**Pipe inspection camera crawler**

**Who and why**
- Firms that fit out sewer inspection vans need a steerable camera carrier to run on their own cable reel and console.
- Crews film cleaned sewers and must see every joint and side inlet.

**Where it runs**
- Delivered for round pipes of 300 to 600 mm.
- Lens on the pipe's centre line from 400 to 600 mm. Setting it before launch is enough.
- Refitted, and without the large-pipe equipment, the chassis should also enter 100 mm drains.
- Sewage, grease and grit; IP68 at 10 m of water. Crews fill the hull with dry gas, at most 1.7 bar.

**Performance**
- At least 8 m/min in every pipe size.
- Tows its cable with 50 N on wet concrete.
- Camera turns about the pipe's axis without end, one turn within 8 s, and looks at least 100 degrees to either side.
- Survives a 1,000 N haul on the cable and a 200 N knock on the nose.
- At most 15 kg: one person lowers it.

**Must fit**
- 300 m of 5.2 mm aramid cable, 15.5 ohm there and back.
- 96 V DC at the console; 120 W at the crawler.

**Service**
- Camera, lamp and cable come off on site without opening the hull, and no plug can be put in the wrong place.
- Treads and the drive's outer seals are changed without opening the hull.

**Business**
- 150 a year.
- Works cost under €7,500; tooling under €15,000 in all.
- We mill, turn, grind, print plastics, cut and bend sheet, and assemble electronics. Suppliers cast, forge, mould, cut gears, harden and plate.

# The design

**A narrow body with a wide stance**

The two ends of the pipe range pull apart. A 100 mm drain wants a body hardly over 60 mm wide. In a 600 mm sewer, wheels set close to such a body touch about 40 mm from the middle, only 8 degrees up the wall, and the crawler would easily roll over. A wide chassis cures that but never enters a drain. So I keep the body at 63 mm and put the large wheels on deep hubs. They touch about 100 mm out in a 600 mm pipe, which is 19 degrees up the wall.

Tracks would grip well, but they cannot be swapped for a smaller set as simply as wheels. I take three driven axles a side, 63 mm apart. The four outer ones carry 117 mm wheels. The middle pair keeps 62 mm wheels, which stand 4.5 mm below the belly and drive if it hangs on an edge. Six such wheels clear each other by 1 mm, and that is the drain set.

The large tyre's section is an arc of 35 mm radius. Its contact point moves from 19 degrees round that arc in a 600 mm pipe to 51 degrees in a 300 mm one, so six rows of studs cover 7.5 to 51 degrees.

**Grip runs out before torque**

At 12.5 kg the weight is 123 N. In a 600 mm pipe the wheels press with 123/cos 19.5° = 130 N. With friction of 0.5 that gives 65 N of pull, against the 50 N asked. Weight is therefore useful as long as one person can lower it. The housing, lid and side plates are nickel-plated brass, which also mills fast. The hubs are stainless steel: 96 cm³ each, so 0.77 kg. Aluminium hubs would take off 2 kg, and a sixth of the grip.

One motor a side steers by speed difference. A 30 W gearmotor is 62 mm long, so across a 63 mm body it leaves no room for gears or seals. Both lie lengthwise, and each turns its middle axle through a 15:30 bevel pair. Two idlers pass the drive to the outer axles. The 85:1 gearhead gives 1.7 N m; doubled, less losses, that is 3.0 N m a side, and 3.8 at the current limit. Two sides give 2 × 3.0/0.0585 = 103 N at the studs, so the wheels slip first.

If one outer wheel jams, its gear carries 3.8/0.0175 = 217 N on a 4.5 mm face, roughly 140 MPa at the tooth root and 830 on the flank. Surface-hardened 42CrMo4 takes about 200 and 1,000, but the model doesn't name the hardening yet.

The deep hubs load the bearings. If two wheels carry everything, each takes 61 N at 92 mm from the middle, while the bearings sit at 18 and 32 mm. The outer one sees 61 × 74/14 = 322 N, against a static rating of 3.65 kN. I put it in a boss that reaches into the hub, which shortens the overhang.

**Lens on the centre line**

A single arm would tilt the camera as it rises. A motorised lift adds a motor, a seal and wiring, and the brief accepts setting before launch. The cost aim settles it: a hand-set parallelogram with 127 mm arms. It swings 90 degrees and carries the lens from 143 to 299 mm above a flat floor. In a 400 mm pipe the centre line lies about 175 mm above the plane of the studs, and in a 600 mm pipe about 285 mm.

Two knobs clamp the arms at 34 mm radius between friction discs. At 0.5 N m an M5 thread pulls about 500 N, so two knobs with two faces each hold 4 × 0.45 × 500 × 0.034 = 31 N m. A dirty thread may halve that. Head, lamp and carrier, about 1.3 kg, need 1.6 N m.

**Looking round without winding up a cable**

The head is a fork that turns on a hollow neck, with a camera capsule swivelling between its cheeks. Endless turning rules out a wound cable, so a capsule slip ring sits on the axis. A small 30 rpm gearmotor walks its 18 teeth round a fixed gear of 50. Under load that is 54 degrees a second and 0.16 N m. A second such motor swivels the capsule 110 degrees each way.

A hand will twist this head sooner or later. Each last gear therefore slips between two linings under a 40 N spring: 2 × 0.4 × 40 × 9.5 mm = 0.30 N m on the rotation. That is 0.11 N m at the gearbox, half its stall torque.

**Water, gas and the haul**

Every turning joint that leads into a dry space has a double-acting fluororubber seal on a hard-chromed track, behind a greased felt wiper. Lid and side plates close on O-rings. At 1.7 bar the lid's sealed area of 5,600 mm² pushes with 950 N, or 120 N on each of eight M3 screws.

The cable's aramid is splayed and potted in its plug. The potting bears on a 58 mm² shoulder, so 1,000 N makes 17 MPa. Four M2.5 screws then hold the socket, with 250 N each.

All three couplings share one socket with an M36 × 1 thread. Two key pins code each, so the 96 V plug fits no 12 V socket. Motors, head and lamp draw 2 × 24 × 1.6 + 12 × 1.45 = 94 W, which leaves 26 W of the 120 for losses. When the crawler is hauled back its motors generate, and a resistor on the lid takes that energy.

**What 150 a year allows**

A cast housing would still need every bore and sealing face machined, and pores would leak gas. So most metal parts are milled or turned from stock, with no dies. Gears are hobbed, the nose guard and gear shield are sintered in PA12, and washers are laser-cut. Only the two tyres need moulds, which keeps tooling small. Motors, bevel pairs, bearings, seals, slip ring, camera and contact inserts are bought.

**Putting it together**

Both motors and bevel pairs are built into one bracket on the bench, which drops into the housing on two dowels. Axles slip in from the sides with their gears and bearings, and the side plates close over them. The shaft seals and their wipers go in last, from outside. Socket leads plug into the main board while the lid is held beside the hull. The head's rotation drive is run in the open before the fork is pushed on and drawn home by three set screws. The lift's cable loops from the front plug through its tower to the carrier.

**Against the brief**

- 300 to 600 mm pipes: met. With the lift down, the lamp clears a 300 mm pipe by over 30 mm.
- Lens centred from 400 to 600 mm: met. In 300 mm it sits about 32 mm high.
- 100 mm drains: met on paper, narrowly. The small tyre's outer corner lies √(40² + 28²) = 48.8 mm from the axis, which leaves 1.2 mm all round; 2 mm further out it would lie at 50.5 mm and rub. The small wheels' screws have a collar instead of a washer, and so span 96 mm and not 99. The hubs are bevelled together with the bearing bosses inside them. When the tyres rest on the pipe, the axles lie 2 mm below its centre, and the nearest metal, the hub's edge, reaches √(41² + 27²) = 49.1 mm, so only rubber touches. A step at a joint can use up that room, and a bore under 98 mm has none, so the buyer must name the narrowest, and the fit is to be tried in a drain.
- Speed: met. From 300 to 600 mm the slowest case is the 300 mm pipe, where the tyre rolls on 42.4 mm: 14.4 m/min. The 100 mm drain sets the gearheads' ratio: there the small wheels roll on their outer corner, and 54 rpm gives 2π × 0.028 × 54 = 9.5 m/min. Gearheads of 131:1 would pull harder than the wheels can grip, and make only 6.2 m/min.
- 50 N pull: 65 N on paper; to be tested on wet concrete.
- Camera: 110 degrees each way, met. 6.7 s a turn on paper, to be tested against the seal's drag. Whether the lights show every joint and side inlet is to be filmed.
- 15 kg: met by an estimate of 12.5 kg; to be weighed.
- 120 W at 96 V: met on paper at rated load. At both motors' 2 A limit the loads alone take 113 W, so the main board must cap the total. The cable's return drops 13.5 V, so the console needs a tolerant data receiver and a floating video input; whether the buyer's has them is to be asked.
- IP68 and 1.7 bar: to be tested.
- 1,000 N haul: met on paper for a straight pull: epoxy bears about 80 MPa, and the screws' 250/3.4 = 74 MPa is under the 210 at which soft A2 steel yields. The potting and a slanted pull, which also bends the plug, are to be tested, once the bend's load on the screws is worked out.
- 200 N knock: to be tested. With the arms near their highest it puts 24 N m on the clamps, so with a dirty thread the lift is pushed up to its top stop: the clamps need a larger radius or a locking pin.
- Removal on site: met. Coupling rings turn by hand; the lamp needs one set screw.
- No plug in the wrong place: met. The 96 V plug fits only its own socket. The head's plug fits the carrier and, for drains, the front of the chassis, both at 12 V. With one code for both sockets the lift's plug would fit the carrier too, so the carrier's second key pin stands at 110 degrees instead of 160, and only the head's plug has a hole for it. In the cable's socket the head's plug can take only one pin: the other then misses its hole by at least 20 degrees, or 4.5 mm.
- Tyres and axle seals from outside: met; the middle tyres are changed with their hubs.
- Cost and tooling: not costed; before release, quotes must be set against the €7,500 and €15,000.

Two more points remain. There is no brake: shorted windings only slow the crawler, and gear drag isn't shown to hold it. The steepest slope is a question for the buyer, and the motors may need brakes. And the head's cone is only 0.8 mm thick behind its O-ring groove; 1.7 bar makes 0.17 × 23/0.8 = 5 MPa there, and its steel yields at about 200.

design.py (build123d, millimetres) builds the pieces and their assembly, and ends with product, the parts list, where each made piece names the folder of its shop programs. Part 1 of 4:

FILE: design.py
"""Tethered six-wheel sewer crawler with a hand-set lift, a lamp and a pan-and-rotate camera head."""
import collections
import functools
import math

from build123d import *


# Threads, screws and seals
PITCH = {1.6: 0.35, 2: 0.4, 2.5: 0.45, 3: 0.5, 4: 0.7, 5: 0.8, 6: 1, 10: 1}  # M10 is the fine thread of the glands
CLEAR = {1.6: 1.8, 2: 2.2, 2.5: 2.7, 3: 3.2, 4: 4.5, 5: 5.5, 6: 6.6}
CAP_HEAD = {1.6: (3, 1.5), 2: (3.8, 1.5), 2.5: (4.5, 2), 3: (5.5, 2.5), 4: (7, 3), 5: (8.5, 4), 6: (10, 5)}  # ISO 4762: head, key
SUNK_HEAD = {1.6: (3, 0.9), 2: (4.48, 1.3), 3: (6.72, 2)}  # ISO 10642: head, key
GROOVE = {1: (1.4, 0.75), 1.5: (2, 1.15)}  # face seals by cord: width, depth
POINT = math.tan(math.radians(20))  # of a 140 degree drill
LEAD = 0.4  # lead-in chamfers
TIGHT = 0.02  # holes for pressed pins are so much smaller, those for locating pins so much larger
K5, H7 = 0.006, 0.01  # over a bearing's sizes: the journal that it is pressed on, the seat that it slips into
CHROME = 0.025  # hard chrome on the ground tracks of all lip seals, which are drawn without it
FITTING_LAND = 0.3  # between the thread of a gland or valve and its O-ring
LOCK_WASHER, WHEEL_WASHER = (5.3, 11, 1.2), (6.4, 14, 1.5)  # DIN 6796 M5 and M6, pressed flat
WIRE_SLEEVE, WIRE_BORE = (1.5, 3, 7), 2.9  # silicone tube that grips the head's leads

# Chassis: sizes from the middle axle
WHEEL_D = 117
AXLE_Z = WHEEL_D / 2
MODULE, AXLE_TEETH, IDLER_TEETH = 1, 35, 28
BACKLASH, FINE_BACKLASH = 0.1, 0.06
AXLE_PITCH = MODULE * (AXLE_TEETH + IDLER_TEETH)
AXLES = (-AXLE_PITCH, 0, AXLE_PITCH)
IDLERS = (-AXLE_PITCH / 2, AXLE_PITCH / 2)
BODY_L, HOUSING_W, PLATE_T = 190, 51, 6
BODY_W = HOUSING_W + 2 * PLATE_T
BODY_BOTTOM, BODY_TOP = -26.5, 29.5
CORNER, CHIN = 5, 3.5  # chamfers of the upright and the lower end edges
CAVITY_L, CAVITY_W, CAVITY_R, FLOOR = 177, 27, 6.2, -21
SUMP_L, SUMP_FLOOR = 30, -23.2  # under the motors' far ends
GEAR_ROOM, GEAR_FLOOR, GEAR_ROOF = 0.7, 21.5, 27  # round the tips; the pocket's floor and roof from the middle
BEARING, WHEEL_BEARING = (15, 28, 7), (20, 37, 9)  # 6902 in the housing and 6904 in the side plate's boss
SEAL = (20, 26, 4)  # goes in and comes out from the wheel's side
BOSS_D, BOSS_TO, BOSS_BEVEL = 44, 41.7, (2.5, 1.7)  # reaches into the hub, which is bevelled with it to clear a 100 mm pipe
AXLE_WIPER, AXLE_WIPER_GROOVE = (29, 37, 3), 2.1  # greased felt between boss and hub keeps grit from the seal
IDLER_PIN, IDLER_PIN_AT, IDLER_BORE = (10, 14), 16, 14
SIDE_SCREWS = [(x + dx, z) for x in AXLES for dx in (-21, 21) for z in (-21.5, 21.5)]
SIDE_SEAT = 2.8
LID_T, LID_BEVEL, LID_SLOPE, LID_SEAT = 12, 8, 30, 7
LID_SCREWS = [(x, s * y) for x, y in ((78, 21), (14, 21), (-50, 21), (-66, 19.5)) for s in (-1, 1)]
FRONT_SOCKET_Z = 2
REAR_SOCKET_Z, VALVE_Z = -4.5, 23
VALVE_SIZES = (6, 3, 25, 9)  # thread, hexagon, length, the cap's thread; it stands out past the tether's ring
MAIN_BOARD = (152, 25, 1.6)
MAIN_BOARD_SCREWS = [(-72, -8), (-24, 8), (24, -8), (72, 8)]
BOARD_BOSS_W = 5.5  # the lid's two middle bosses stay clear of the copper on the board's back
LEAD_SOCKET_X, MOTOR_SOCKET_X, RESISTOR_WIRES = 64, 55, (72, 0)  # on the main board
PAD, DRIVER_X, CONVERTER_X = (18, 22, 1.5), 42, -11  # gap pads behind the motor drivers and the 24 V converter
RESISTOR, RESISTOR_X, RESISTOR_HOLE = (10.4, 16, 3.2), 82.2, -4.8  # the brake resistor, screwed to the lid

# Wheel drives; sizes along an axle run from the middle of the chassis
AXLE_START, COLLAR_D, COLLAR_TO, TRACK_FROM, WHEEL_SEAT, AXLE_END, AXLE_THREAD = 14, 23, 27.5, 36.8, 42.2, 44, 12.5
TRACK_D, PILOT_D = SEAL[0] - 0.05 - 2 * CHROME, 9  # the wheel bearing passes over the seal's track
GEAR_FROM, GEAR_TO, GEAR_HUB, PIN_D, PIN_L = 22, 26.5, 18.5, 3, 8
GEAR_BORE, CROSS_PIN_L, PIN_SLOT = BEARING[0] + 0.03, 24, (27, 3.05, 3.2)
LOCKING_R = 7
BEVEL_MODULE, BEVEL_TEETH, PINION_TEETH, BEVEL_FACE = 1.25, 30, 15, 7  # at 1.5 times the peak torque: 185 MPa at the root, 970 on the flank
BEVEL_BORE, BEVEL_FLATS, BEVEL_HUB, BEVEL_FRONT, BEVEL_BACK = 14, 10, 20, 7, 13.2  # 40 MPa on the flats at the peak torque
FLATS_PLAY = 0.1  # off the drive axle's flats; retaining compound fills it
# Sizes along a motor run from the apex of its bevel pair. Each pinion runs between a needle bearing and a ball bearing, so the gearhead only turns it
NOSE_BEARING, NOSE_BEARING_AT, PINION_BEARING, PINION_SHIM = (4, 8, 8), 3.2, (15, 21, 4), 0.2  # HK0408 and 6702
PINION_D, PINION_FRONT, PINION_BACK, PINION_SHOULDER, PINION_ROOM = 19.7, 12, 19.6, 16.6, 20
FLANGE, FLANGE_SCREW = (22.8, 34.4, 1.5), 14.2
FLANGE_X = PINION_BACK + PINION_BEARING[2] + PINION_SHIM
MOTOR_D, MOTOR_L, GEARHEAD_L, MOTOR_X, MOTOR_Y, MOTOR_PILOT = 22, 62, 31, FLANGE_X + FLANGE[2], 1.5, 12
MOTOR_TILT, MOTOR_SHAFT = 8, (6, 5.5, 11.5)  # both motors slope down to the ends, so that the plugs of the sockets' leads pass over them
MOTOR_SCREWS = [(9 * math.cos(math.radians(a)), 9 * math.sin(math.radians(a))) for a in (60, 120, 240, 300)]
BRACKET_W, BRACKET_WEB, BRACKET_TOP, BEVEL_ROOM = CAVITY_W - 0.2, 2 * (BEVEL_FRONT - 0.3), 15, 39.4
BRACKET_SCREWS = [(x, y) for x in (-17.2, 17.2) for y in (-9.8, 9.8)]
BRACKET_PINS, BRACKET_PIN, BRACKET_PIN_OUT = (-8, 8), (6, 10), 2.5
ROLLED = -4.5

# Wheels
HUB_D, HUB_FROM, HUB_BORE, HUB_WEB = 56, 33.5, 28, 47.5
RIM_D, RIM_AT, TYRE_SEAT_D, NOSE_D = 76, 88.5, 59, 40
WHEEL_FACE, RING_D, RING_T, RING_CIRCLE = 116, 70, 3, 50
HUB_HOLLOW, HOLLOW_FROM, HUB_LINER_D, HUB_LINER_FLANGE = 44, 50, 31, 5  # a closed hollow between barrel and liner
CROWN_AT, CROWN_R = (18.5, 87), 35  # centre and radius of the tyre's section
CARCASS, LIP_D, SQUEEZE = 2.2, 62, 0.4
BEAD_D = 89  # the inner side wall stops short of the rim, so that the tyre strips from its mould
STUDS, STUD_D, STUD_TAPER = 32, 4.8, 4
STUD_ROWS = [(7.5, 5), (16, 4.6), (25, 4.3), (34, 4), (43, 3.6), (51, 2.8)]  # place on the crown, height
SMALL_D, SMALL_RIM, SMALL_FACE, SMALL_WEB = AXLE_PITCH - 1, 50, 40, 44.5  # the middle pair; six of them clear each other, and carry the bare chassis in a 100 mm pipe

# Couplings: sizes along the axis run from the wall that carries the socket
COUPLING_THREAD, COUPLING_RING_D, SOCKET_L = 36, 42, 12
SPIGOT_D, SPIGOT_L, SPIGOT_GROOVE, INSERT_D = 18, 5, (1.6, 3.6), 12  # the groove's sides from the tip
SOCKET_RELIEF, RELIEF = (3, 5), 2  # thread reliefs
SOCKET_CIRCLE = 13  # radius of its screws and its key pins
KEY_PIN, KEY_OUT, RING_THREAD_FROM, CONTACT_L = (2, 10), 5.2, 8.5, 3  # the keys enter first, then the ring's thread catches, then the contacts meet
CAMERA_KEYS, TETHER_KEYS, CARRIER_KEYS = (0, 160), (0, 270), (0, 110)  # the 96 V plug fits no 12 V socket, and only the head's plug fits the carrier's
INSERT_L, INSERT_NOSE, INSERT_GAP, WIRE_WAY, KEYWAY_R, KEYWAY_D = 5, 3.2, 0.3, 10.5, 5.5, 2  # each insert has a shoulder and a keyway
SOCKET_SCREWS = [(SOCKET_CIRCLE * math.cos(math.radians(a)), SOCKET_CIRCLE * math.sin(math.radians(a))) for a in (45, 135, 225, 315)]
MATE, SHOULDER, RING_FROM, RING_TO, NECK_D = 4.5, 14.5, 6, 17, 30
PLUG_SEAT, SOCKET_SEAT = MATE + INSERT_NOSE + INSERT_L, MATE - INSERT_GAP - INSERT_L
RING_KNURL, KNOB_KNURL, KNURL_DEPTH = 110, 60, 0.25  # teeth
PLUG_FROM, PLUG_TO, PLUG_THREAD, PLUG_GLAND_AT, PLUG_GLAND_SEAT, PLUG_ROLL = 17.5, 36.5, 20, 26, 19.5, 22
CAP_D, CAP_SEAT, CAP_L, CAP_THREAD_TO = 27, 35.3, 6.5, 27.3
STEM_PILOT, STEM_END, STEM_SEAT, PLUG_FLOOR = 14, 19.5, 2.3, 20
STEM_SCREWS = [(12 * math.cos(math.radians(a)), 12 * math.sin(math.radians(a))) for a in (60, 200, 280)]  # uneven, so that the gland can only point upward
COIN_R, COIN_SLOT = 20, 2
GLAND_H, CABLE_D, GLAND_INSERT = 14, 6, (8.6, 8)  # the rubber insert stands out of the gland's nut

# Tether
TETHER_D, TETHER_BODY_D = 5.2, 25
SWIVEL_AT, SWIVEL_GAP, SWUNG, SWING = 80, 14.4, 34, 45  # the swing ends while the tether's bend is 3.7 diameters
FORK_ROOT, TONGUE_ROOT, SLIT, SLIT_ROOT, POTTED_FROM, POTTED_TO = SWIVEL_AT - 12, 6.5, 8, 8, 20, 48
SLEEVE_BORE, TAIL_BORE, LINER = 7.2, 6.8, (5, 7, 79)  # the liner keeps the tether off sleeve, guard and tail
TETHER_SEAL, TETHER_SEAL_AT = (5, 9, 5), FORK_ROOT - 5
GUARD_FROM, GUARD_D, GUARD_WIRE, GUARD_PITCH, GUARD_TURNS = 30, 23, 2.5, 2.6, 11
TAIL_AT, TAIL_D, TAIL_L, TAIL_SCREW = 54, 27, 33, 15
GUARD_TO = GUARD_FROM + GUARD_WIRE + GUARD_PITCH * GUARD_TURNS

# Lift: x and z from the middle of the base's underside
BASE_Z = AXLE_Z + BODY_TOP + LID_T
BASE_L, BASE_W, BASE_H, TOWER_W = 172, 46, 24, 26
BASE_SCREWS = [(x, y) for x in (-74.5, 64.5) for y in (-18.5, 18.5)]
BASE_SEAT, NOTCH_Y, BASE_GLAND_Z = 18, 13.5, 15.5
BASE_SIDE_HOLES, SIDE_HOLE_MOUTH = [(-34.5, 7.5), (34.5, 7.5)], 6.6
ARM_PIVOT, LINK_PIVOT = (-56, 65), (-80, 94)
ARM_L, ARM_T, ARM_END, ARM_ANGLE = 127, 6, 6, 29.5
ARM_Y = TOWER_W / 2 + 1  # inner faces of the arms
SLOT_R, SLOT_W, LOBE_R, KNOB_ANGLE, LIFT_RANGE = 34, 5.2, 40.5, -35, 45
SLOT_FROM = KNOB_ANGLE - ARM_ANGLE - LIFT_RANGE
KNOB = (ARM_PIVOT[0] + SLOT_R * math.cos(math.radians(KNOB_ANGLE)), ARM_PIVOT[1] + SLOT_R * math.sin(math.radians(KNOB_ANGLE)))
KNOB_D, KNOB_T, KNOB_NECK, KNOB_H, KNOB_STUD, TOWER_THREAD = 19, 4.5, 11, 12, 16, 9
FRICTION_WASHER = (5.3, 12, 1)  # a lining on each side of each arm
CABLE_HOLE_X = -38
LINK_W = 2 * (ARM_Y + ARM_T)
LINK_Y = ARM_Y + 0.1  # inner faces of the link's forks: their bushes' flanges have 0.3 of play on tower and carrier
LINK_FORKS, LINK_WINDOW, POST_AT, POST_L = (15, 10), (25, 110), 107, 11.5  # the cable stays in the window up to the lift's top stop

# Carrier: from the middle of the head's socket
CARRIER_BOTTOM, CARRIER_TOP, CARRIER_BEVEL, CARRIER_SLOPE = -18, 23.5, 7.5, 30
CARRIER_ARM = (-40.5, -12)
CARRIER_LINK = (CARRIER_ARM[0] + LINK_PIVOT[0] - ARM_PIVOT[0], CARRIER_ARM[1] + LINK_PIVOT[1] - ARM_PIVOT[1])
CARRIER_BACK, CARRIER_GLAND_Z = -48, -6
HEAD_X = ARM_PIVOT[0] + ARM_L * math.cos(math.radians(ARM_ANGLE)) - CARRIER_ARM[0]
HEAD_Z = BASE_Z + ARM_PIVOT[1] + ARM_L * math.sin(math.radians(ARM_ANGLE)) - CARRIER_ARM[1]

# Lamp: its foot and bracket from the middle of the spigot; its face from the middle of its lower edge
LAMP_X = -36
FOOT_FROM, FOOT_TO, FOOT_W, FOOT_T, FOOT_BOSS = -20, 28, 34, 4.5, 5.5
FOOT_SCREWS = [(x, y) for x in (-15.5, 23) for y in (-12.8, 12.8)]
FOOT_SPIGOT, FOOT_SPIGOT_D, FOOT_PIN, FOOT_LAND = 12, 20, 13.8, 1.3
FOOT_BOSS_TOP = FOOT_BOSS - 0.2  # clear of the bracket, which so bears on the spigot's sealed end alone
FOOT_SEAT, BRACKET_SEAT = FOOT_SPIGOT - INSERT_NOSE - INSERT_L, FOOT_SPIGOT + INSERT_GAP + INSERT_L
SET_SCREW_Z, DIMPLE_D, DRAW = 3.3, 3.4, 0.2  # the dimple lies lower than the set screw, which so draws the lamp onto its seal
DIMPLE_Y, DIMPLE_Z = (FOOT_SPIGOT_D - DIMPLE_D) / 2, FOOT_BOSS + SET_SCREW_Z - DRAW
BRACKET_TO, LAMP_BRACKET_H, LAMP_WIRE_Z = 14, 18.5, 14
LAMP_W, LAMP_H, LAMP_T, LAMP_ROUND, BEZEL_T, BEZEL_ROUND = 105, 42, 18, 5, 4, 1.5
LAMP_Z = 5  # of its lower edge over the carrier
WINDOWS, WINDOW_D, GLASS_D = [(-29.6, 18.5), (0, 24.2), (29.6, 18.5)], 21, 23
BEZEL_SCREWS = [(s * u, v) for u, v in ((44.8, 8), (12.3, 8), (17.1, 34.7)) for s in (-1, 1)]
GLASS_T, GLASS_SEAT = 2, 2.4  # the glass stays clear of the body
LAMP_BOARD_T, OPTIC_H, CUSHION, CUSHION_FITTED = 1.6, 8.4, (18, 21.4, 2), 1.4  # a foam ring holds each optic down
LAMP_FLOOR = LAMP_T + GLASS_SEAT - GLASS_T - CUSHION_FITTED - OPTIC_H - LAMP_BOARD_T
LAMP_PAD, LAMP_PAD_SEAT = (15, 0.5), (15.5, 0.4)  # a thermal pad behind each window's LEDs
LAMP_SCREW_Y, LAMP_SCREW_Z = 13, 11.5
OPTIC_ANGLES, OPTIC_CUP_R, OPTIC_LEG_R = (90, 210, 330), 4.9, 8.6
LAMP_BOARD_SCREWS = [(-14.8, 21.35), (14.8, 21.35)]

# Head: the fork's sizes run from the swivel axis, the neck's and the cone's from the carrier
SWIVEL_X, SWIVELLED, SWIVEL_RANGE = 95.5, -55, 110
STOP_ANGLE, STOP_R, STOP_OUT, STOP_GROOVE = SWIVEL_RANGE + 5, 7.5, 2, 3.2  # a pin in the fork runs in a groove under the capsule
HEAD_R, FORK_BACK, FORK_FLOOR = 29.5, -50.5, -42
CHEEK_R, CHEEK_Z, CHEEK_BACK, CAP_Z, SLANT, GUARD_X = 21, 12, -40.5, 19.5, 4, 7.2
CAP_SCREWS = [(x, y) for x in (-31.5, -15.75, 0) for y in (-16.5, 16.5)]
CAP_SEAT_Z = 21.3
CHEEK_SCREWS = [(-37, -17), (-37, 17)]
CHEEK_PINS, CHEEK_PIN_OUT = [(-37, -22.5), (-37, 22.5)], 3  # they hold the swivel's two bearings in line
GUARD_SCREWS = [(-15.5, -15.5), (15.5, -15.5)]
FORK_PILOT, FORK_SEAL_D, FORK_PILOT_L = 51, 50, 4.7  # the cone's spigot is pushed straight in
CONE_PILOT_R = FORK_PILOT / 2 - 0.04
FORK_SCREW_AT, FORK_SCREW_L, FORK_SCREW_ANGLES, CONE_DIMPLE = 3, 4, (0, 180, 270), 3  # set screws above, below and on the left draw it home
LIGHT_AT, LIGHT_R, LIGHT_SEAT, LIGHT_DEPTH, LIGHT_WIRE = 12, 10.5, 2, 5, 16.5  # along the slanted face from its outer edge
LIGHT_SCREWS = [(13.2, -8.4), (13.2, 8.4)]
PORT_X, PORT_Z, PORT_FACE, PORT_THREAD = -16, -27, 11, 4.7  # an M5 air port in the underside takes the filling hose's nipple
CHECK_VALVE, CHECK_VALVE_BORE, CHECK_VALVE_SEAT, PORT_PLUG = (4, 6), 3.95, 11.2, (9, 2.5, 3.5)  # the plug's head, its height, and its thread's length
FINE, MINI_TEETH, MIDDLE_TEETH, SWIVEL_TEETH, SUN_TEETH = 0.5, 18, 31, 40, 50
MIDDLE_X = -FINE * (SWIVEL_TEETH + MIDDLE_TEETH) / 2
MINI_X = MIDDLE_X - FINE * (MIDDLE_TEETH + MINI_TEETH) / 2
MINI_Z = -FINE * (SUN_TEETH + MINI_TEETH) / 2
MINI_W, MINI_H, MINI_GEARS, MINI_L, MINI_TAGS, MINI_SCREW = 12, 10, 9, 24, 3, 4.5  # N20
MINI_FACE_Z, MINI_FACE_X, MINI_BOSS, MOUNT_WEB, MINI_SCREW_SEAT = 15.3, -47, 4, 1.6, 1.7
MINI_PINION_AT, MINI_PINION_L, MOTOR_POCKET_TO = 4.3, 3.6, MINI_FACE_X + MINI_L + 1.3
TRAIN_Z, TRAIN_R, WELL_DEPTH = (20.2, 23.2), 11.2, 25.5
HARNESS_D, WIRE_HOLE, WIRE_SLOT = 1.3, (-29, 8.3), (6, 2.6)  # eight cores of 0.39; its plugs, of three and five ways, are 3 x 1.4 seen from the end, and so pass every opening
TRUNNION_BEARING, TRUNNION_SEAL, TRUNNION_BORE, TRUNNION_MOUTH, MAGNET = (9, 14, 3), (12, 16, 3), 5.2, 0.6, (4, 4)
TRUNNION_WIPER, TRUNNION_WIPER_GROOVE = (19, 24, 1.5), 1
SEAL_RAMP, TRUNNION_SHOULDER, NECK_SHOULDER = 30, 10, 19.5  # each lip rides up a ramp from the bearing's shoulder (ISO 6194)
SHIELD_Z, SHIELD_T, SHIELD_LEGS = 23.6, 1, [(-32.6, -8.4), (-10.2, -9.4), (-10.2, 9.4)]  # between the gears and the harness
SADDLE_D, SADDLE_Z, SADDLE_THROAT = 14.8, (25.6, 26.4), (5.6, 4.2)  # stands still over the trunnion, and leads the harness into it
WIRE_POCKET_TO, TRAIN_TOP, WIRE_ROOM_TOP, CHANNEL_TOP = -32, 24.7, 26.6, 28.2
MOUNT_D, MOUNT_BORE, MOUNT_RING, MOUNT_SCREW_R, MOUNT_BRIDGE, MOUNT_ARCH = 46, 26.6, 4, 18, 20, 13.4
HEAD_BOARD_R, HEAD_BOARD_Z, HEAD_BOARD_T, POST_W = 22.7, 1, 1, 5
HEAD_BOARD_SCREWS, HEAD_BOARD_PINS = ([(s * 18.5, y) for s in (-1, 1)] for y in (-2.4, -6.4))
BOARD_PIN, BOARD_PIN_OUT = (2.5, 6), 1.5
RING_SOCKET, CAPSULE_SOCKETS = (8.6, 5.4), [(-10.2, 5.6), (-3, 5.6)]  # on the head board's back
LIGHT_SOCKETS, MOTOR_SOCKETS = [(11.7, -0.3), (-8, -0.3)], [(7.5, -6), (-7.5, -6)]
ROTOR_FLATS, ROTOR_SLOT = 3.6, (-3.2, 7)  # the board's slot drives the slip ring's rotor and passes its lead
CONE_FROM, CONE_LIP, CONE_BEARINGS, CONE_JOINT = 18, 22.5, 25, SWIVEL_X + FORK_BACK
CONE_GROOVE, CONE_END = CONE_JOINT + 5.5, SWIVEL_X + FORK_FLOOR - 0.2
NECK_BEARING, NECK_SHIM, NECK_SEAL, NECK_WIPER = (17, 30, 7), 1, (22, 28, 4), (21.2, 28, 1.5)  # 6903
NECK_SEAL_AT = PLUG_FROM + NECK_WIPER[2]
SUN_FROM, NECK_END, SLIP_RING_L = CONE_BEARINGS + 2 * NECK_BEARING[2] + NECK_SHIM, 50, 20
MOUNT_FOOT, MOUNT_FACE, POST_TOP = SWIVEL_X + FORK_FLOOR - SUN_FROM, FORK_FLOOR - MINI_FACE_X, HEAD_BOARD_Z + HEAD_BOARD_T  # astern from the fork's floor
RING_MAGNET, ENCODER_R = (14, 22, 4), 14  # beside the magnet the encoder has 74 mT radial and 38 tangential; 0.2 off its place costs under 1 degree
# Slip clutches: each gear lies between two linings (friction 0.4) under a keyed washer and a soft spring of 40 N; the nut is tightened on a shoulder
LINING, CLUTCH_WASHER, CLUTCH_WEB, NUT_PITCH, NUT_RELIEF = 0.5, 0.5, 0.8, 0.5, 0.8
Clutch = collections.namedtuple("Clutch", "d flats thread gear top recess lining spring nut spacer")  # gear to top: the teeth; spring: as fitted; nut: outside, height; spacer: between shoulder and nut
SUN_CLUTCH = Clutch(16.9, 15.4, 15, SUN_FROM + LINING, 44.2, 22, 21, 1, (21, 2.5), 0)  # slips at 0.31 N m, which is 0.11 at the gearbox: half of its stall
SWIVEL_CLUTCH = Clutch(8.9, 7.6, 8, CAP_Z + 0.2 + CLUTCH_WASHER + LINING, TRAIN_Z[1], 17, 16.6, 0.8, (12, 2), 0.6)  # slips at 0.21 N m, 0.09 at the gearbox
FLUTE_GROUPS, FLUTE_ANGLES = range(0, 360, 30), (-5.5, 0, 5.5)
FLUTE_R, FLUTE_D, FLUTE_TO = 22.3, 1.5, 34
DRUM_R, DRUM_H, DRUM_LID, DRUM_BORE = 19.3, 11.7, 10.1, 23  # heights count up and down from its middle
LENS_FACET, LED_FACET, LED_ANGLE = 17, 17.6, 48
LENS_OPENING = (11, 12.6)
LENS_SCREWS = [(u, v) for u in (-5.3, 5.3) for v in (-7.2, 7.2)]
LED_WINDOW, LED_POCKET, PANE, LED_DEPTH, LED_BOARD_T = (11.2, 14.2), (9.8, 12.6), 1.5, 4, 0.8
LED_SCREW, LED_WIRE = (2.8, 0), (2.7, -4)
DRUM_SCREWS = [(15.3 * math.cos(math.radians(a)), 15.3 * math.sin(math.radians(a))) for a in (95, 180, 265)]
DRUM_GROOVE, DRUM_FLOOR, BUSH_FLOOR, CAMERA_BACK = (8.3, 9.6), 7.6, 8.9, 1.2
PIVOT_SEAT, PIVOT_L, MAGNET_SEAT = 6, 8.8, 8

UP, DOWN, AHEAD, ASTERN, LEFT, RIGHT = (0, 0, 1), (0, 0, -1), (1, 0, 0), (-1, 0, 0), (0, 1, 0), (0, -1, 0)
ON_FLOOR = (Align.CENTER, Align.CENTER, Align.MIN)


# Features that many pieces share

def facing(at, way, x_dir=None):
    """A place at a point, its z along way."""
    return Location(Plane(at, x_dir, way) if x_dir else Plane(at, z_dir=way))


def polar(r, angle, centre=(0, 0)):
    return centre[0] + r * math.cos(math.radians(angle)), centre[1] + r * math.sin(math.radians(angle))


def outline(*points, plane=Plane.XZ):
    """A face through points (u, v); a third number rounds that corner."""
    with BuildSketch(plane) as sketch:
        with BuildLine():
            Polyline(*[p[:2] for p in points], close=True)
        make_face()
        for u, v, radius in (p for p in points if len(p) > 2):
            fillet(sketch.sketch_local.vertices().sort_by_distance((u, v, 0))[0], radius)
    return sketch.sketch


def bore(places, *steps):
    """Cuts a round hole at each place: steps are (diameter, depth) from the mouth inward."""
    points = [(0, 0), *[(d / 2, -depth) for d, depth in steps]]
    points += [(0, points[-1][1])] * (points[-1][0] > 0)
    cutter = Solid.revolve(outline(*points).face(), 360, Axis.Z)
    with Locations(*places):
        add(cutter, mode=Mode.SUBTRACT)


def drill(places, d, depth, pointed=False):
    bore(places, (d, 0), (d, depth), *[(0, depth + POINT * d / 2)] * pointed)


def seat(places, d, depth):
    """A fitting bore with its lead-in."""
    bore(places, (d + 2 * LEAD, 0), (d, LEAD), (d, depth))


def tap(places, m, depth):
    """A blind thread, drilled two pitches deeper."""
    core, deep = m - PITCH[m], depth + 2 * PITCH[m]
    bore(places, (m, 0), (m, depth), (core, depth), (core, deep), (0, deep + POINT * core / 2))


def counterbore(places, m, sunk, depth):
    wide = math.ceil(2 * CAP_HEAD[m][0] + 0.7) / 2
    bore(places, (wide, 0), (wide, sunk), (CLEAR[m], sunk), (CLEAR[m], depth))


def countersink(places, m, depth):
    wide = SUNK_HEAD[m][0]
    bore(places, (wide, 0), (CLEAR[m], (wide - CLEAR[m]) / 2), (CLEAR[m], depth))


def grown(shape, by):
    with BuildSketch() as sketch:
        add(shape)
        offset(amount=by)
    return sketch.sketch


def seal_groove(opening, cord, land=1):
    """The groove of a face seal, a land away from the opening."""
    with BuildSketch() as groove:
        add(grown(opening, land + GROOVE[cord][0]))
        add(grown(opening, land), mode=Mode.SUBTRACT)
    return groove.sketch


def rounded(w, h, r, at=(0, 0)):
    with BuildSketch() as sketch:
        with Locations(at):
            RectangleRounded(w, h, r)
    return sketch.sketch


def disc(d):
    with BuildSketch() as sketch:
        Circle(d / 2)
    return sketch.sketch


def knurl(d, teeth, low, high):
    """Cuts a straight knurl into a rim."""
    with BuildSketch(Plane.XY.offset(low)) as grooves:
        with PolarLocations(d / 2, teeth):
            Rectangle(KNURL_DEPTH * math.sqrt(2), KNURL_DEPTH * math.sqrt(2), rotation=45)
    extrude(grooves.sketch, high - low, UP, mode=Mode.SUBTRACT)


def flatted_bore(d, across, both=False):
    with BuildSketch() as hole:
        Circle(d / 2)
        with Locations((0, 0 if both else (across - d) / 2 - 1)):
            Rectangle(2 * d, across + (0 if both else 2), mode=Mode.INTERSECT)
    return hole.sketch


def two_flats(across, low, high):
    with Locations((0, across / 2 + 2, low), (0, -across / 2 - 2, low)):
        Box(20, 4, high - low, align=ON_FLOOR, mode=Mode.SUBTRACT)


def flank(module, teeth, radius, backlash):
    """Half the angle of an involute tooth at a radius, in degrees; 20 degrees pressure angle."""
    pitch, involute = module * teeth / 2, lambda a: math.tan(a) - a
    base = pitch * math.cos(math.radians(20))
    return math.degrees((math.pi * module / 2 - backlash) / (2 * pitch) + involute(math.radians(20)) - involute(math.acos(min(1, base / radius))))


def spur(module, teeth, z, backlash=BACKLASH):
    """The outline of a spur gear at height z, a tooth on +x."""
    pitch = module * teeth / 2
    root, tip, step = pitch - 1.25 * module, pitch + module, 360 / teeth
    radii = [root + (tip - root) * k / 4 for k in range(5)]
    with BuildSketch(Plane.XY.offset(z)) as sketch:
        with BuildLine():
            for k in range(teeth):
                rising, falling = ([polar(r, k * step + s * flank(module, teeth, r, backlash)) for r in radii] for s in (-1, 1))
                Spline(*rising)
                RadiusArc(rising[-1], falling[-1], -tip)
                Spline(*falling)
                RadiusArc(falling[0], polar(root, (k + 1) * step - flank(module, teeth, root, backlash)), -root)
        make_face()
    return sketch.sketch


# Chassis

@functools.cache
def gear_pocket():
    """Room for one side's five gears."""
    with BuildSketch() as pocket:
        for places, teeth in ((AXLES, AXLE_TEETH), (IDLERS, IDLER_TEETH)):
            with Locations(*[(x, 0) for x in places]):
                Circle(MODULE * (teeth / 2 + 1) + GEAR_ROOM)
        fillet([v for v in pocket.vertices() if abs(v.Y) > 1], 8)
    return pocket.sketch


def cavity():
    return rounded(CAVITY_L, CAVITY_W, CAVITY_R)


def sumps():
    return [rounded(SUMP_L, CAVITY_W, CAVITY_R, (s * (CAVITY_L - SUMP_L) / 2, 0)) for s in (-1, 1)]


def side_view():
    end, low = BODY_L / 2, BODY_BOTTOM
    return [(-end, BODY_TOP), (-end, low + CHIN), (CHIN - end, low), (end - CHIN, low), (end, low + CHIN), (end, BODY_TOP)]


def socket_seat(place):
    """The bore and four threads that take a socket."""
    seat([place], SPIGOT_D, (BODY_L - CAVITY_L) / 2 + 2)
    tap([place * Pos(*p) for p in SOCKET_SCREWS], 2.5, 4.7)


def make_housing():
    side = HOUSING_W / 2
    with BuildPart() as housing:
        extrude(outline(*side_view()), side, both=True)
        extrude(Pos(0, 0, BODY_TOP) * cavity(), BODY_TOP - FLOOR, DOWN, mode=Mode.SUBTRACT)
        for sump in sumps():
            extrude(Pos(0, 0, FLOOR) * sump, FLOOR - SUMP_FLOOR, DOWN, mode=Mode.SUBTRACT)
        seat([Pos(x, 0, FLOOR) for x in BRACKET_PINS], BRACKET_PIN[0] + TIGHT, BRACKET_PIN_OUT + 0.5)
        countersink([facing((x, y, BODY_BOTTOM), DOWN) for x, y in BRACKET_SCREWS], 3, FLOOR - BODY_BOTTOM)
        extrude(Pos(0, 0, BODY_TOP) * seal_groove(cavity(), 1.5), GROOVE[1.5][1], DOWN, mode=Mode.SUBTRACT)
        tap([Pos(x, y, BODY_TOP) for x, y in LID_SCREWS], 3, 6)
        for turn in (Rot(0, 0, 0), Rot(0, 0, 180)):  # the left side is the right one turned about the middle
            face = turn * facing((0, -side, 0), RIGHT, AHEAD)
            floor, inward = face * Pos(0, 0, GEAR_FLOOR - side), -Plane(face).z_dir
            extrude(face * gear_pocket(), side - GEAR_FLOOR, inward, mode=Mode.SUBTRACT)
            extrude(face * seal_groove(gear_pocket(), 1.5), GROOVE[1.5][1], inward, mode=Mode.SUBTRACT)
            seat([floor * Pos(x, 0) for x in AXLES], BEARING[1] + H7, BEARING[2])
            drill([floor * Pos(x, 0) for x in AXLES], BEARING[1] - 3, GEAR_FLOOR - CAVITY_W / 2)
            seat([floor * Pos(x, 0) for x in IDLERS], IDLER_PIN[0] - TIGHT, GEAR_FLOOR - IDLER_PIN_AT)
            tap([face * Pos(*p) for p in SIDE_SCREWS], 3, 6)
        socket_seat(facing((BODY_L / 2, 0, FRONT_SOCKET_Z), AHEAD, UP))
        socket_seat(facing((-BODY_L / 2, 0, REAR_SOCKET_Z), ASTERN, UP))
        drill([facing((-BODY_L / 2, 0, VALVE_Z), ASTERN)], 6, 8)  # M6 for the valve
    return housing.part


def lid_outline(inset=0.0, z=0.0):
    x, y, c = BODY_L / 2 - inset, BODY_W / 2 - inset, CORNER - inset * (2 - math.sqrt(2))
    return outline((x, c - y), (x, y - c), (x - c, y), (c - x, y), (-x, y - c), (-x, c - y), (c - x, -y), (x - c, -y), plane=Plane.XY.offset(z))


def make_lid():
    wall = LID_T - LID_BEVEL * math.tan(math.radians(LID_SLOPE))
    with BuildPart() as lid:
        extrude(lid_outline(), wall, UP)
        loft([lid_outline(0, wall), lid_outline(LID_BEVEL, LID_T)], ruled=True)
        with BuildSketch() as room:  # behind the main board
            Rectangle(MAIN_BOARD[0] + 1, CAVITY_W)
            with Locations(*[(x, y + math.copysign(4, y)) for x, y in MAIN_BOARD_SCREWS[1:3]]):
                SlotCenterToCenter(8, BOARD_BOSS_W, 90, mode=Mode.SUBTRACT)
            with Locations(*[(x + math.copysign(4, x), y + math.copysign(4, y)) for x, y in MAIN_BOARD_SCREWS[::3]]):
                RectangleRounded(15, 15, 3.4, mode=Mode.SUBTRACT)
            fillet([v for v in room.vertices() if abs(v.Y) > CAVITY_W / 2 - 0.01 or abs(v.X) > MAIN_BOARD[0] / 2], 3.2)
        extrude(amount=PAD[2], mode=Mode.SUBTRACT)
        drill([facing((*RESISTOR_WIRES, 0), DOWN)], 6, PAD[2] + 1)  # clears the soldered ends of the resistor's wires
        tap([facing((x, y, 0), DOWN) for x, y in MAIN_BOARD_SCREWS], 2.5, 5.2)
        tap([facing((RESISTOR_X, RESISTOR_HOLE, 0), DOWN)], 3, 6)
        counterbore([Pos(x, y, LID_T) for x, y in LID_SCREWS], 3, LID_T - LID_SEAT, LID_T)
        tap([Pos(x, y, LID_T) for x, y in BASE_SCREWS], 4, 7.5)
    return lid.part


def wiper_groove(wiper):
    with BuildSketch() as groove:
        Circle(wiper[1] / 2)
        Circle(wiper[0] / 2, mode=Mode.SUBTRACT)
    return groove.sketch


def make_side_plate():
    end, roof, boss, deep = BODY_L / 2, GEAR_ROOF - HOUSING_W / 2, BOSS_TO - HOUSING_W / 2, COLLAR_TO + WHEEL_BEARING[2] + 0.1 - GEAR_ROOF
    with BuildPart() as plate:
        extrude(outline(*side_view(), plane=Plane.XY), PLATE_T, UP)
        extrude(outline((-end, 0), (end, 0), (end, PLATE_T - CORNER), (end - CORNER, PLATE_T), (CORNER - end, PLATE_T), (-end, PLATE_T - CORNER)), 40, both=True, mode=Mode.INTERSECT)
        with Locations(*[(x, 0) for x in AXLES]):
            Cylinder(BOSS_D / 2, boss - BOSS_BEVEL[1], align=ON_FLOOR)
        with Locations(*[(x, 0, boss - BOSS_BEVEL[1]) for x in AXLES]):
            Cone(BOSS_D / 2, BOSS_D / 2 - BOSS_BEVEL[0], BOSS_BEVEL[1], align=ON_FLOOR)
        extrude(gear_pocket(), roof, UP, mode=Mode.SUBTRACT)
        axles, relief, neck = [facing((x, 0, roof), DOWN) for x in AXLES], WHEEL_BEARING[1] - 4, SEAL[0] + 1
        seat(axles, WHEEL_BEARING[1] + H7, deep)
        bore(axles, (relief, 0), (relief, deep + 0.3), (neck, deep + 0.3), (neck, boss))
        seat([Pos(x, 0, boss) for x in AXLES], SEAL[1], SEAL[2])
        for x in AXLES:
            extrude(Pos(x, 0, boss) * wiper_groove(AXLE_WIPER), AXLE_WIPER_GROOVE, DOWN, mode=Mode.SUBTRACT)
        seat([facing((x, 0, roof), DOWN) for x in IDLERS], IDLER_PIN[0] + TIGHT, IDLER_PIN_AT + IDLER_PIN[1] + 0.5 - GEAR_ROOF)  # the idler pins locate the plate
        counterbore([Pos(x, y, PLATE_T) for x, y in SIDE_SCREWS], 3, PLATE_T - SIDE_SEAT, PLATE_T)
    return plate.part


def locking_pins(z):
    return [Pos(0, s * LOCKING_R, z) for s in (-1, 1)]


def axle(*inner_end):
    """Nothing on it is wider than the wheel bearing's bore outside the collar, so the side plate slides over it."""
    r, collar, journal, track, pilot = (BEARING[0] + K5) / 2, COLLAR_D / 2, (WHEEL_BEARING[0] + K5) / 2, TRACK_D / 2, PILOT_D / 2 - 0.015
    with BuildPart() as part:
        revolve(outline(*inner_end, (r, GEAR_TO), (collar, GEAR_TO), (collar, COLLAR_TO), (journal, COLLAR_TO), (journal, TRACK_FROM - 0.2), (track, TRACK_FROM), (track, WHEEL_SEAT - 0.6), (track - 0.3, WHEEL_SEAT),
                        (pilot, WHEEL_SEAT), (pilot, AXLE_END - LEAD), (pilot - LEAD, AXLE_END), (0, AXLE_END)), Axis.Z)
        tap([Pos(0, 0, AXLE_END)], 6, AXLE_THREAD)
        drill(locking_pins(WHEEL_SEAT), PIN_D - TIGHT, WHEEL_SEAT + PIN_L + 0.5 - AXLE_END)
        drill([facing((r, 0, GEAR_TO - PIN_SLOT[2] + PIN_D / 2), AHEAD)], PIN_D - TIGHT, 2 * r)
    return part.part


def make_axle():
    r = (BEARING[0] + K5) / 2
    return axle((0, AXLE_START), (r - 0.5, AXLE_START), (r, AXLE_START + 0.5))


def make_drive_axle():
    r, stub = (BEARING[0] + K5) / 2, BEVEL_BORE / 2 - 0.015
    with BuildPart() as part:  # its stub is pushed into the bevel wheel, and bonded
        add(axle((0, BEVEL_FRONT), (stub - 0.8, BEVEL_FRONT), (stub, BEVEL_FRONT + 0.8), (stub, BEVEL_BACK), (r - 0.3, BEVEL_BACK), (r, BEVEL_BACK + 0.3)))
        two_flats(BEVEL_FLATS - FLATS_PLAY, 0, BEVEL_BACK)
    return part.part


def pin_slot():
    with BuildPart() as slot:
        with BuildSketch():
            SlotOverall(*PIN_SLOT[:2])
        extrude(amount=2 * PIN_D)
        fillet(slot.edges().group_by(Axis.Z)[0], 0.5)
    return slot.part


def make_axle_gear():
    with BuildPart() as gear:
        extrude(spur(MODULE, AXLE_TEETH, GEAR_FROM), GEAR_TO - GEAR_FROM, UP)
        with Locations((0, 0, GEAR_FLOOR)):
            Cylinder(GEAR_HUB / 2, 1, align=ON_FLOOR)  # bears on the inner ring alone
        seat([Pos(0, 0, GEAR_TO)], GEAR_BORE, 6)
        add(Pos(0, 0, GEAR_TO - PIN_SLOT[2]) * pin_slot(), mode=Mode.SUBTRACT)
    return gear.part


def make_idler():
    with BuildPart() as gear:
        extrude(spur(MODULE, IDLER_TEETH, 0), GEAR_TO - GEAR_FROM, UP)
        seat([Pos(0, 0, GEAR_TO - GEAR_FROM)], IDLER_BORE, 6)
    return gear.part


def motor_axes():
    """In the motor bracket, right and left: z runs from the bevels' apex to the motor, x away from the bevel wheel."""
    return [Rot(0, turn, 0) * Rot(0, 0, -MOTOR_TILT) * facing((0, 0, MOTOR_Y), AHEAD, DOWN) for turn in (0, 180)]


def make_motor_bracket():
    """One cage for both bevel pairs, which is built on the bench. Its z runs along the middle axles, and y is up."""
    end = lambda y: (FLANGE_X + y * math.sin(math.radians(MOTOR_TILT))) / math.cos(math.radians(MOTOR_TILT))
    ball, ball_deep = PINION_BEARING[1] + H7, FLANGE_X - PINION_BACK
    needle, needle_at, needle_deep = NOSE_BEARING[1] - TIGHT, FLANGE_X - NOSE_BEARING_AT - NOSE_BEARING[2] - 0.2, FLANGE_X - NOSE_BEARING_AT
    with BuildPart() as bracket:
        extrude(outline((-end(FLOOR), FLOOR), (end(FLOOR), FLOOR), (end(BRACKET_TOP), BRACKET_TOP), (-end(BRACKET_TOP), BRACKET_TOP), plane=Plane.XY), BRACKET_W / 2, both=True)
        drill([facing((0, 0, s * BRACKET_W / 2), (0, 0, s)) for s in (-1, 1)], BEVEL_ROOM, (BRACKET_W - BRACKET_WEB) / 2)
        faces = [axis * Pos(0, 0, FLANGE_X) for axis in motor_axes()]
        bore(faces, (ball + 2 * LEAD, 0), (ball, LEAD), (ball, ball_deep), (PINION_ROOM, ball_deep), (PINION_ROOM, needle_at), (needle + 2 * LEAD, needle_at), (needle, needle_at + LEAD), (needle, needle_deep))
        tap([face * Pos(0, s * FLANGE_SCREW) for face in faces for s in (-1, 1)], 3, 7.3)
        feet = [facing((x, FLOOR, z), RIGHT) for x, z in BRACKET_SCREWS]
        tap(feet, 3, 7.3)
        drill(feet, 5.4, GROOVE[1][1])  # an O-ring seals each screw against the housing's floor
        drill([facing((x, FLOOR, 0), RIGHT) for x in BRACKET_PINS], BRACKET_PIN[0] - TIGHT, BRACKET_PIN[1] - BRACKET_PIN_OUT + 0.5)
    return bracket.part


def make_motor_flange():
    """It lies on the gearhead's face, and floats on its two screws until the pinion has centred the shaft."""
    with BuildPart() as flange:
        extrude(rounded(*FLANGE[:2], 3), FLANGE[2], UP)
        drill([Pos(0, 0, FLANGE[2])], MOTOR_PILOT + 0.3, FLANGE[2])
        drill([Pos(0, s * FLANGE_SCREW, FLANGE[2]) for s in (-1, 1)], CLEAR[3] + 0.2, FLANGE[2])
        countersink([Pos(x, y, FLANGE[2]) for x, y in MOTOR_SCREWS], 2, FLANGE[2])
    return flange.part


def make_main_board():
    with BuildPart() as board:
        extrude(rounded(*MAIN_BOARD[:2], 2), MAIN_BOARD[2], UP)
        drill([Pos(x, -y, MAIN_BOARD[2]) for x, y in MAIN_BOARD_SCREWS], CLEAR[2.5], MAIN_BOARD[2])
    return board.part


# Wheels: z runs outward from the middle of the chassis

def hub_seat():
    """The inner end of every hub: room for the bearing boss, the face that seats on the axle, and the pilot bore."""
    pilot, recess = PILOT_D / 2, BOSS_D / 2 + 1
    return [(pilot, WHEEL_SEAT + 0.3), (pilot + 0.3, WHEEL_SEAT), (recess - BOSS_BEVEL[0], WHEEL_SEAT), (recess, WHEEL_SEAT - BOSS_BEVEL[1]), (recess, HUB_FROM + LEAD), (recess + LEAD, HUB_FROM)]


def locking_pin_holes():
    drill(locking_pins(SMALL_WEB), PIN_D + 0.1, SMALL_WEB - WHEEL_SEAT)


def ring_screws():
    return [polar(RING_CIRCLE / 2, a) for a in (0, 90, 180, 270)]


def make_hub():
    r, rim, tyre, hollow, liner, ring, screw = HUB_D / 2, RIM_D / 2, TYRE_SEAT_D / 2, HUB_HOLLOW / 2, HUB_LINER_D / 2, WHEEL_FACE - RING_T, CLEAR[6] / 2
    with BuildPart() as hub:
        revolve(outline(*hub_seat(), (r - 0.5, HUB_FROM), (r, HUB_FROM + 0.5), (r, RIM_AT - 5.5), (rim, RIM_AT - 1), (rim, RIM_AT), (tyre, RIM_AT), (tyre, ring - 1), (tyre - 1, ring),
                        (hollow + LEAD, ring), (hollow, ring - LEAD), (hollow, HOLLOW_FROM), (liner + LEAD, HOLLOW_FROM), (liner, HOLLOW_FROM - LEAD), (liner, HUB_WEB),
                        (screw, HUB_WEB), (screw, SMALL_WEB), (PILOT_D / 2, SMALL_WEB)), Axis.Z)
        locking_pin_holes()
        tap([Pos(x, y, ring) for x, y in ring_screws()], 3, 6)
    return hub.part


def make_hub_liner():
    """The wheel's flared recess. Bonded at both ends, it shuts the hub's hollow; the wheel ring lies over its flange."""
    inside, tube, flange, nose, ring = HUB_BORE / 2, HUB_LINER_D / 2 - 0.03, HUB_HOLLOW / 2 - 0.03, NOSE_D / 2 - 0.03, WHEEL_FACE - RING_T
    with BuildPart() as liner:
        revolve(outline((inside, HUB_WEB), (tube - 0.3, HUB_WEB), (tube, HUB_WEB + 0.3), (tube, ring - HUB_LINER_FLANGE), (flange - LEAD, ring - HUB_LINER_FLANGE), (flange, ring - HUB_LINER_FLANGE + LEAD), (flange, ring),
                        (nose, ring), (nose, WHEEL_FACE - 0.3), (nose - 0.3, WHEEL_FACE), (inside, WHEEL_FACE, 4)), Axis.Z)
    return liner.part


def make_wheel_ring():
    r, inside = RING_D / 2, NOSE_D / 2
    with BuildPart() as ring:
        revolve(outline((inside + LEAD, 0), (r - LEAD, 0), (r, LEAD), (r, RING_T - 0.3), (r - 0.3, RING_T), (inside, RING_T), (inside, LEAD)), Axis.Z)
        countersink([Pos(x, y, RING_T) for x, y in ring_screws()], 3, RING_T)
    return ring.part


def crown(inset, low, high, *rest):
    """A section whose outer side is the tread's arc, an inset under it, between two heights."""
    radius = CROWN_R - inset
    first, last = (math.degrees(math.asin((z - CROWN_AT[1]) / radius)) for z in (low, high))
    with BuildSketch(Plane.XZ) as section:
        with BuildLine():
            ThreePointArc(*[polar(radius, a, CROWN_AT) for a in (first, 30, last)])
            Polyline(polar(radius, last, CROWN_AT), *rest, polar(radius, first, CROWN_AT))
        make_face()
    return section.sketch


def tyre_room():
    """What the carcass encloses."""
    side, lip = RIM_AT + CARCASS, WHEEL_FACE - RING_T + SQUEEZE
    return crown(CARCASS, side, lip - CARCASS, (LIP_D / 2, lip - CARCASS), (LIP_D / 2, lip), (0, lip), (0, RIM_AT), (BEAD_D / 2, RIM_AT), (BEAD_D / 2, side))


@functools.cache
def make_tyre():
    """A studded carcass that is stretched over its core: one bead hooks behind the core, and the wheel ring clamps the other."""
    ring, face, lip = RING_D / 2 + 0.1, WHEEL_FACE - 0.3, WHEEL_FACE - RING_T + SQUEEZE
    with BuildPart() as tyre:
        revolve(crown(0, RIM_AT, face, (ring, face), (ring, lip), (0, lip), (0, RIM_AT)), Axis.Z)
        revolve(tyre_room(), Axis.Z, mode=Mode.SUBTRACT)
        studs = []
        for row, (angle, height) in enumerate(STUD_ROWS):
            (r, z), (dr, dz), length, tip = polar(CROWN_R + height, angle, CROWN_AT), polar(-1, angle), height + 0.8, STUD_D / 2 - 0.05 * row
            stud = Solid.make_cone(tip, tip + length * math.tan(math.radians(STUD_TAPER)), length, Plane((r, 0, z), z_dir=(dr, 0, dz)))
            studs += [stud.rotate(Axis.Z, 360 * (k + 0.3 + row / 2) / STUDS) for k in range(STUDS)]
        add(studs)
    return tyre.part


def make_tyre_core():
    bore_r, side, lip = TYRE_SEAT_D / 2 + 0.05, RIM_AT + CARCASS, WHEEL_FACE - RING_T + SQUEEZE - CARCASS
    bead = BEAD_D / 2 - 0.3
    with BuildPart() as core:
        revolve(crown(CARCASS - 0.3, side, lip, (bore_r + LEAD, lip), (bore_r, lip - LEAD), (bore_r, RIM_AT + LEAD), (bore_r + LEAD, RIM_AT), (bead, RIM_AT), (bead, side)), Axis.Z)
    return core.part

def make_small_hub():
    r = SMALL_RIM / 2
    with BuildPart() as hub:
        revolve(outline(*hub_seat(), (r - LEAD, HUB_FROM), (r, HUB_FROM + LEAD), (r, SMALL_FACE + 1), (r - 6.5, SMALL_WEB), (PILOT_D / 2, SMALL_WEB)), Axis.Z)
        locking_pin_holes()
    return hub.part


def make_small_tyre():
    r, inside = SMALL_D / 2, SMALL_RIM / 2 + 0.05
    with BuildPart() as tyre:
        revolve(outline((inside, HUB_FROM), (r, HUB_FROM), (r - 0.3, HUB_FROM + 4, 6), (r - 3, SMALL_FACE), (inside, SMALL_FACE)), Axis.Z)
        with BuildSketch(Plane.XY.offset(HUB_FROM)):
            with PolarLocations(r, 24):
                Rectangle(3.6, 2.5)
        extrude(amount=SMALL_FACE - HUB_FROM, mode=Mode.SUBTRACT)
    return tyre.part


# Couplings and tether

def spigot(tip):
    """From the tip of an 18 mm spigot to past its groove for a 15 x 1.5 O-ring."""
    r, root, (a, b) = SPIGOT_D / 2 - 0.02, SPIGOT_D / 2 - 1.2, SPIGOT_GROOVE
    return [(r - 0.5, tip), (r, tip + 0.8), (r, tip + a), (root, tip + a), (root, tip + b), (r, tip + b)]


def plug_end():
    """The end that every plug has: the insert's seat, spigot, the flange that the ring draws in, and the start of the neck."""
    return [(WIRE_WAY / 2, PLUG_SEAT), (INSERT_D / 2, PLUG_SEAT), (INSERT_D / 2, MATE + LEAD), (INSERT_D / 2 + LEAD, MATE), *spigot(MATE), (SPIGOT_D / 2 - 0.02, SOCKET_L),
            (17 - 0.3, SOCKET_L), (17, SOCKET_L + 0.3), (17, SHOULDER), (NECK_D / 2, SHOULDER)]


def keyway(low, high, side=1):
    """For the lug of a contact insert."""
    drill([Pos(side * KEYWAY_R, 0, high)], KEYWAY_D, high - low)


def plug_keys(angles):
    keyway(MATE, PLUG_SEAT)
    drill([facing((*polar(SOCKET_CIRCLE, a), SOCKET_L), DOWN) for a in angles], KEY_PIN[0] + 0.2, KEY_OUT + 0.5)


def make_socket():
    r, relief, inside, insert, floor = COUPLING_THREAD / 2, COUPLING_THREAD / 2 - 0.8, SPIGOT_D / 2, INSERT_D / 2, MATE - INSERT_GAP
    with BuildPart() as socket:  # it has the holes of all codings
        revolve(outline((WIRE_WAY / 2, -SPIGOT_L), *spigot(-SPIGOT_L), (inside - 0.02, 0), (r - 0.3, 0), (r, 0.3), (r, SOCKET_RELIEF[0]), (relief, SOCKET_RELIEF[0]), (relief, SOCKET_RELIEF[1]), (r, SOCKET_RELIEF[1]), (r, SOCKET_L - 0.7), (r - 0.7, SOCKET_L),
                        (inside + 0.6, SOCKET_L), (inside, SOCKET_L - 1), (inside, floor), (insert + LEAD, floor), (insert, floor - LEAD), (insert, SOCKET_SEAT), (WIRE_WAY / 2, SOCKET_SEAT)), Axis.Z)
        keyway(SOCKET_SEAT, floor)
        counterbore([Pos(x, y, SOCKET_L) for x, y in SOCKET_SCREWS], 2.5, 6, SOCKET_L)
        drill([Pos(*polar(SOCKET_CIRCLE, a), SOCKET_L) for a in sorted({*CAMERA_KEYS, *TETHER_KEYS, *CARRIER_KEYS})], KEY_PIN[0] + 0.05, KEY_PIN[1] - KEY_OUT)
    return socket.part


def make_coupling_ring():
    r, thread, lip = COUPLING_RING_D / 2, COUPLING_THREAD / 2, NECK_D / 2 + 0.15
    with BuildPart() as ring:
        revolve(outline((thread + 0.6, RING_FROM), (r - 0.5, RING_FROM), (r, RING_FROM + 0.5), (r, RING_TO - 0.6), (r - 0.6, RING_TO), (lip, RING_TO), (lip, SHOULDER + 0.3), (lip + 0.3, SHOULDER),
                        (thread + 0.2, SHOULDER), (thread + 0.2, SHOULDER - RELIEF), (thread, SHOULDER - RELIEF), (thread, RING_THREAD_FROM), (thread + 0.2, RING_THREAD_FROM), (thread + 0.2, RING_FROM + LEAD)), Axis.Z)
        knurl(COUPLING_RING_D, RING_KNURL, RING_FROM, RING_TO)
    return ring.part


def make_plug_stem():
    pilot = STEM_PILOT / 2 - 0.02
    with BuildPart() as stem:
        revolve(outline(*plug_end(), (NECK_D / 2, PLUG_FROM - 0.3), (NECK_D / 2 - 0.3, PLUG_FROM), (pilot, PLUG_FROM), (pilot, STEM_END - LEAD), (pilot - LEAD, STEM_END), (WIRE_WAY / 2, STEM_END)), Axis.Z)
        plug_keys(CAMERA_KEYS)
        counterbore([facing((x, y, SOCKET_L), DOWN) for x, y in STEM_SCREWS], 2, STEM_SEAT, PLUG_FROM - SOCKET_L)
    return stem.part


def make_plug_body():
    r, thread, core, pilot, recess = COUPLING_RING_D / 2, PLUG_THREAD / 2, PLUG_THREAD / 2 - 0.5, STEM_PILOT / 2, CAP_D / 2 + 1
    with BuildPart() as body:
        revolve(outline((pilot + 0.3, PLUG_FROM), (r - 0.5, PLUG_FROM), (r, PLUG_FROM + 0.5), (r, PLUG_TO - 1), (r - 1, PLUG_TO), (recess, PLUG_TO), (recess, CAP_SEAT), (thread, CAP_SEAT),
                        (thread, CAP_THREAD_TO), (core, CAP_THREAD_TO), (core, PLUG_FLOOR), (pilot, PLUG_FLOOR), (pilot, PLUG_FROM + 0.3)), Axis.Z)
        bore([facing((r, 0, PLUG_GLAND_AT), AHEAD)], (16.5, 0), (16.5, r - PLUG_GLAND_SEAT), (10, r - PLUG_GLAND_SEAT), (10, r))
        for z, opening, inward in ((PLUG_FROM, STEM_PILOT, UP), (CAP_SEAT, PLUG_THREAD, DOWN)):  # O-rings against the stem and under the cap
            extrude(Pos(0, 0, z) * seal_groove(disc(opening), 1), GROOVE[1][1], inward, mode=Mode.SUBTRACT)
        tap([Rot(0, 0, PLUG_ROLL) * facing((x, y, PLUG_FROM), DOWN) for x, y in STEM_SCREWS], 2, 5.5)
    return body.part


def make_port_cap():
    r, thread = CAP_D / 2, PLUG_THREAD / 2
    with BuildPart() as cap:
        revolve(outline((0, -CAP_L), (thread - 0.6, -CAP_L), (thread, 0.6 - CAP_L), (thread, -RELIEF), (thread - 0.7, -RELIEF), (thread - 0.7, 0), (r, 0), (r, 1.2), (r - 0.8, 2), (0, 2)), Axis.Z)
        with Locations(facing((0, 0, COIN_R), LEFT)):
            Cylinder(COIN_R, COIN_SLOT, mode=Mode.SUBTRACT)
    return cap.part


def make_tether_plug():
    r, end, apex, slope = TETHER_BODY_D / 2, SWIVEL_AT + TONGUE_ROOT, SWIVEL_AT + TONGUE_ROOT / math.cos(math.radians(SWING)), math.tan(math.radians(SWING))
    with BuildPart() as plug:  # a fork for the swivel at its far end; the sleeve's shoulders stop on the flanks of its ears
        revolve(outline(*plug_end(), (NECK_D / 2, 19), (r, 21.5), (r, end), (TETHER_SEAL[1] / 2, end), (TETHER_SEAL[1] / 2, TETHER_SEAL_AT), (3, TETHER_SEAL_AT),
                        (3, POTTED_TO + (WIRE_WAY / 2 - 3) * POINT), (WIRE_WAY / 2, POTTED_TO)), Axis.Z)
        plug_keys(TETHER_KEYS)
        with Locations((0, 0, FORK_ROOT)):
            Box(SWIVEL_GAP, 30, 30, align=ON_FLOOR, mode=Mode.SUBTRACT)
        extrude(outline((-r, apex - r * slope), (0, apex, 7), (r, apex - r * slope), (r, apex + 1), (-r, apex + 1), plane=Plane.YZ), r, both=True, mode=Mode.SUBTRACT)
        drill([facing((r, 0, SWIVEL_AT), AHEAD)], 5, 2 * r)  # M5 through both ears
    return plug.part


def make_tether_sleeve():
    r, core, tongue = GUARD_D / 2, GUARD_D / 2 - GUARD_WIRE - 0.03, SWIVEL_GAP / 2 - 0.2
    with BuildPart() as sleeve:  # its tongue is slit so that the tether can bend
        revolve(outline((SLEEVE_BORE / 2, -8), (r, -8), (r, GUARD_FROM - 0.5), (r - 0.5, GUARD_FROM), (core, GUARD_FROM), (core, GUARD_FROM + 6), (core - 1, GUARD_FROM + 8), (SLEEVE_BORE / 2, GUARD_FROM + 8)), Axis.Z)
        with Locations((tongue + 5, 0, -9), (-tongue - 5, 0, -9)):
            Box(10, 30, TONGUE_ROOT + 9, align=ON_FLOOR, mode=Mode.SUBTRACT)
        with Locations((0, 0, -9)):
            Box(SLIT, 30, SLIT_ROOT + 9, align=ON_FLOOR, mode=Mode.SUBTRACT)
        extrude(outline((-15, -9), (15, -9), (15, 0), (11, 0), (5, -8), (-5, -8), (-11, 0), (-15, 0), plane=Plane.YZ), r, both=True, mode=Mode.SUBTRACT)
        drill([facing((r, 0, 0), AHEAD)], 3.6, 2 * r)
    return sleeve.part


def make_bend_guard():
    with BuildPart() as guard:
        with BuildLine():
            coil = Helix(GUARD_PITCH, GUARD_PITCH * GUARD_TURNS, (GUARD_D - GUARD_WIRE) / 2)
        with BuildSketch(Plane(coil @ 0, z_dir=coil % 0)):
            Circle(GUARD_WIRE / 2)
        sweep(is_frenet=True)
    return guard.part


def make_tether_tail():
    r, inside, deep = TAIL_D / 2, GUARD_D / 2 + 0.03, GUARD_TO - TAIL_AT
    with BuildPart() as tail:
        with BuildSketch(Plane.XZ):
            with BuildLine():
                Polyline((4.5, TAIL_L), (TAIL_BORE / 2, TAIL_L), (TAIL_BORE / 2, deep), (inside, deep), (inside, LEAD), (inside + LEAD, 0), (r - 1, 0), (r, 2.5), (r, TAIL_SCREW))
                TangentArc((r, TAIL_SCREW), (4.5, TAIL_L), tangent=(0, 1))
            make_face()
        revolve(axis=Axis.Z)
        drill([facing((r, 0, TAIL_SCREW), AHEAD)], 3, r)  # M3 for the screw that presses the liner onto the tether
    return tail.part
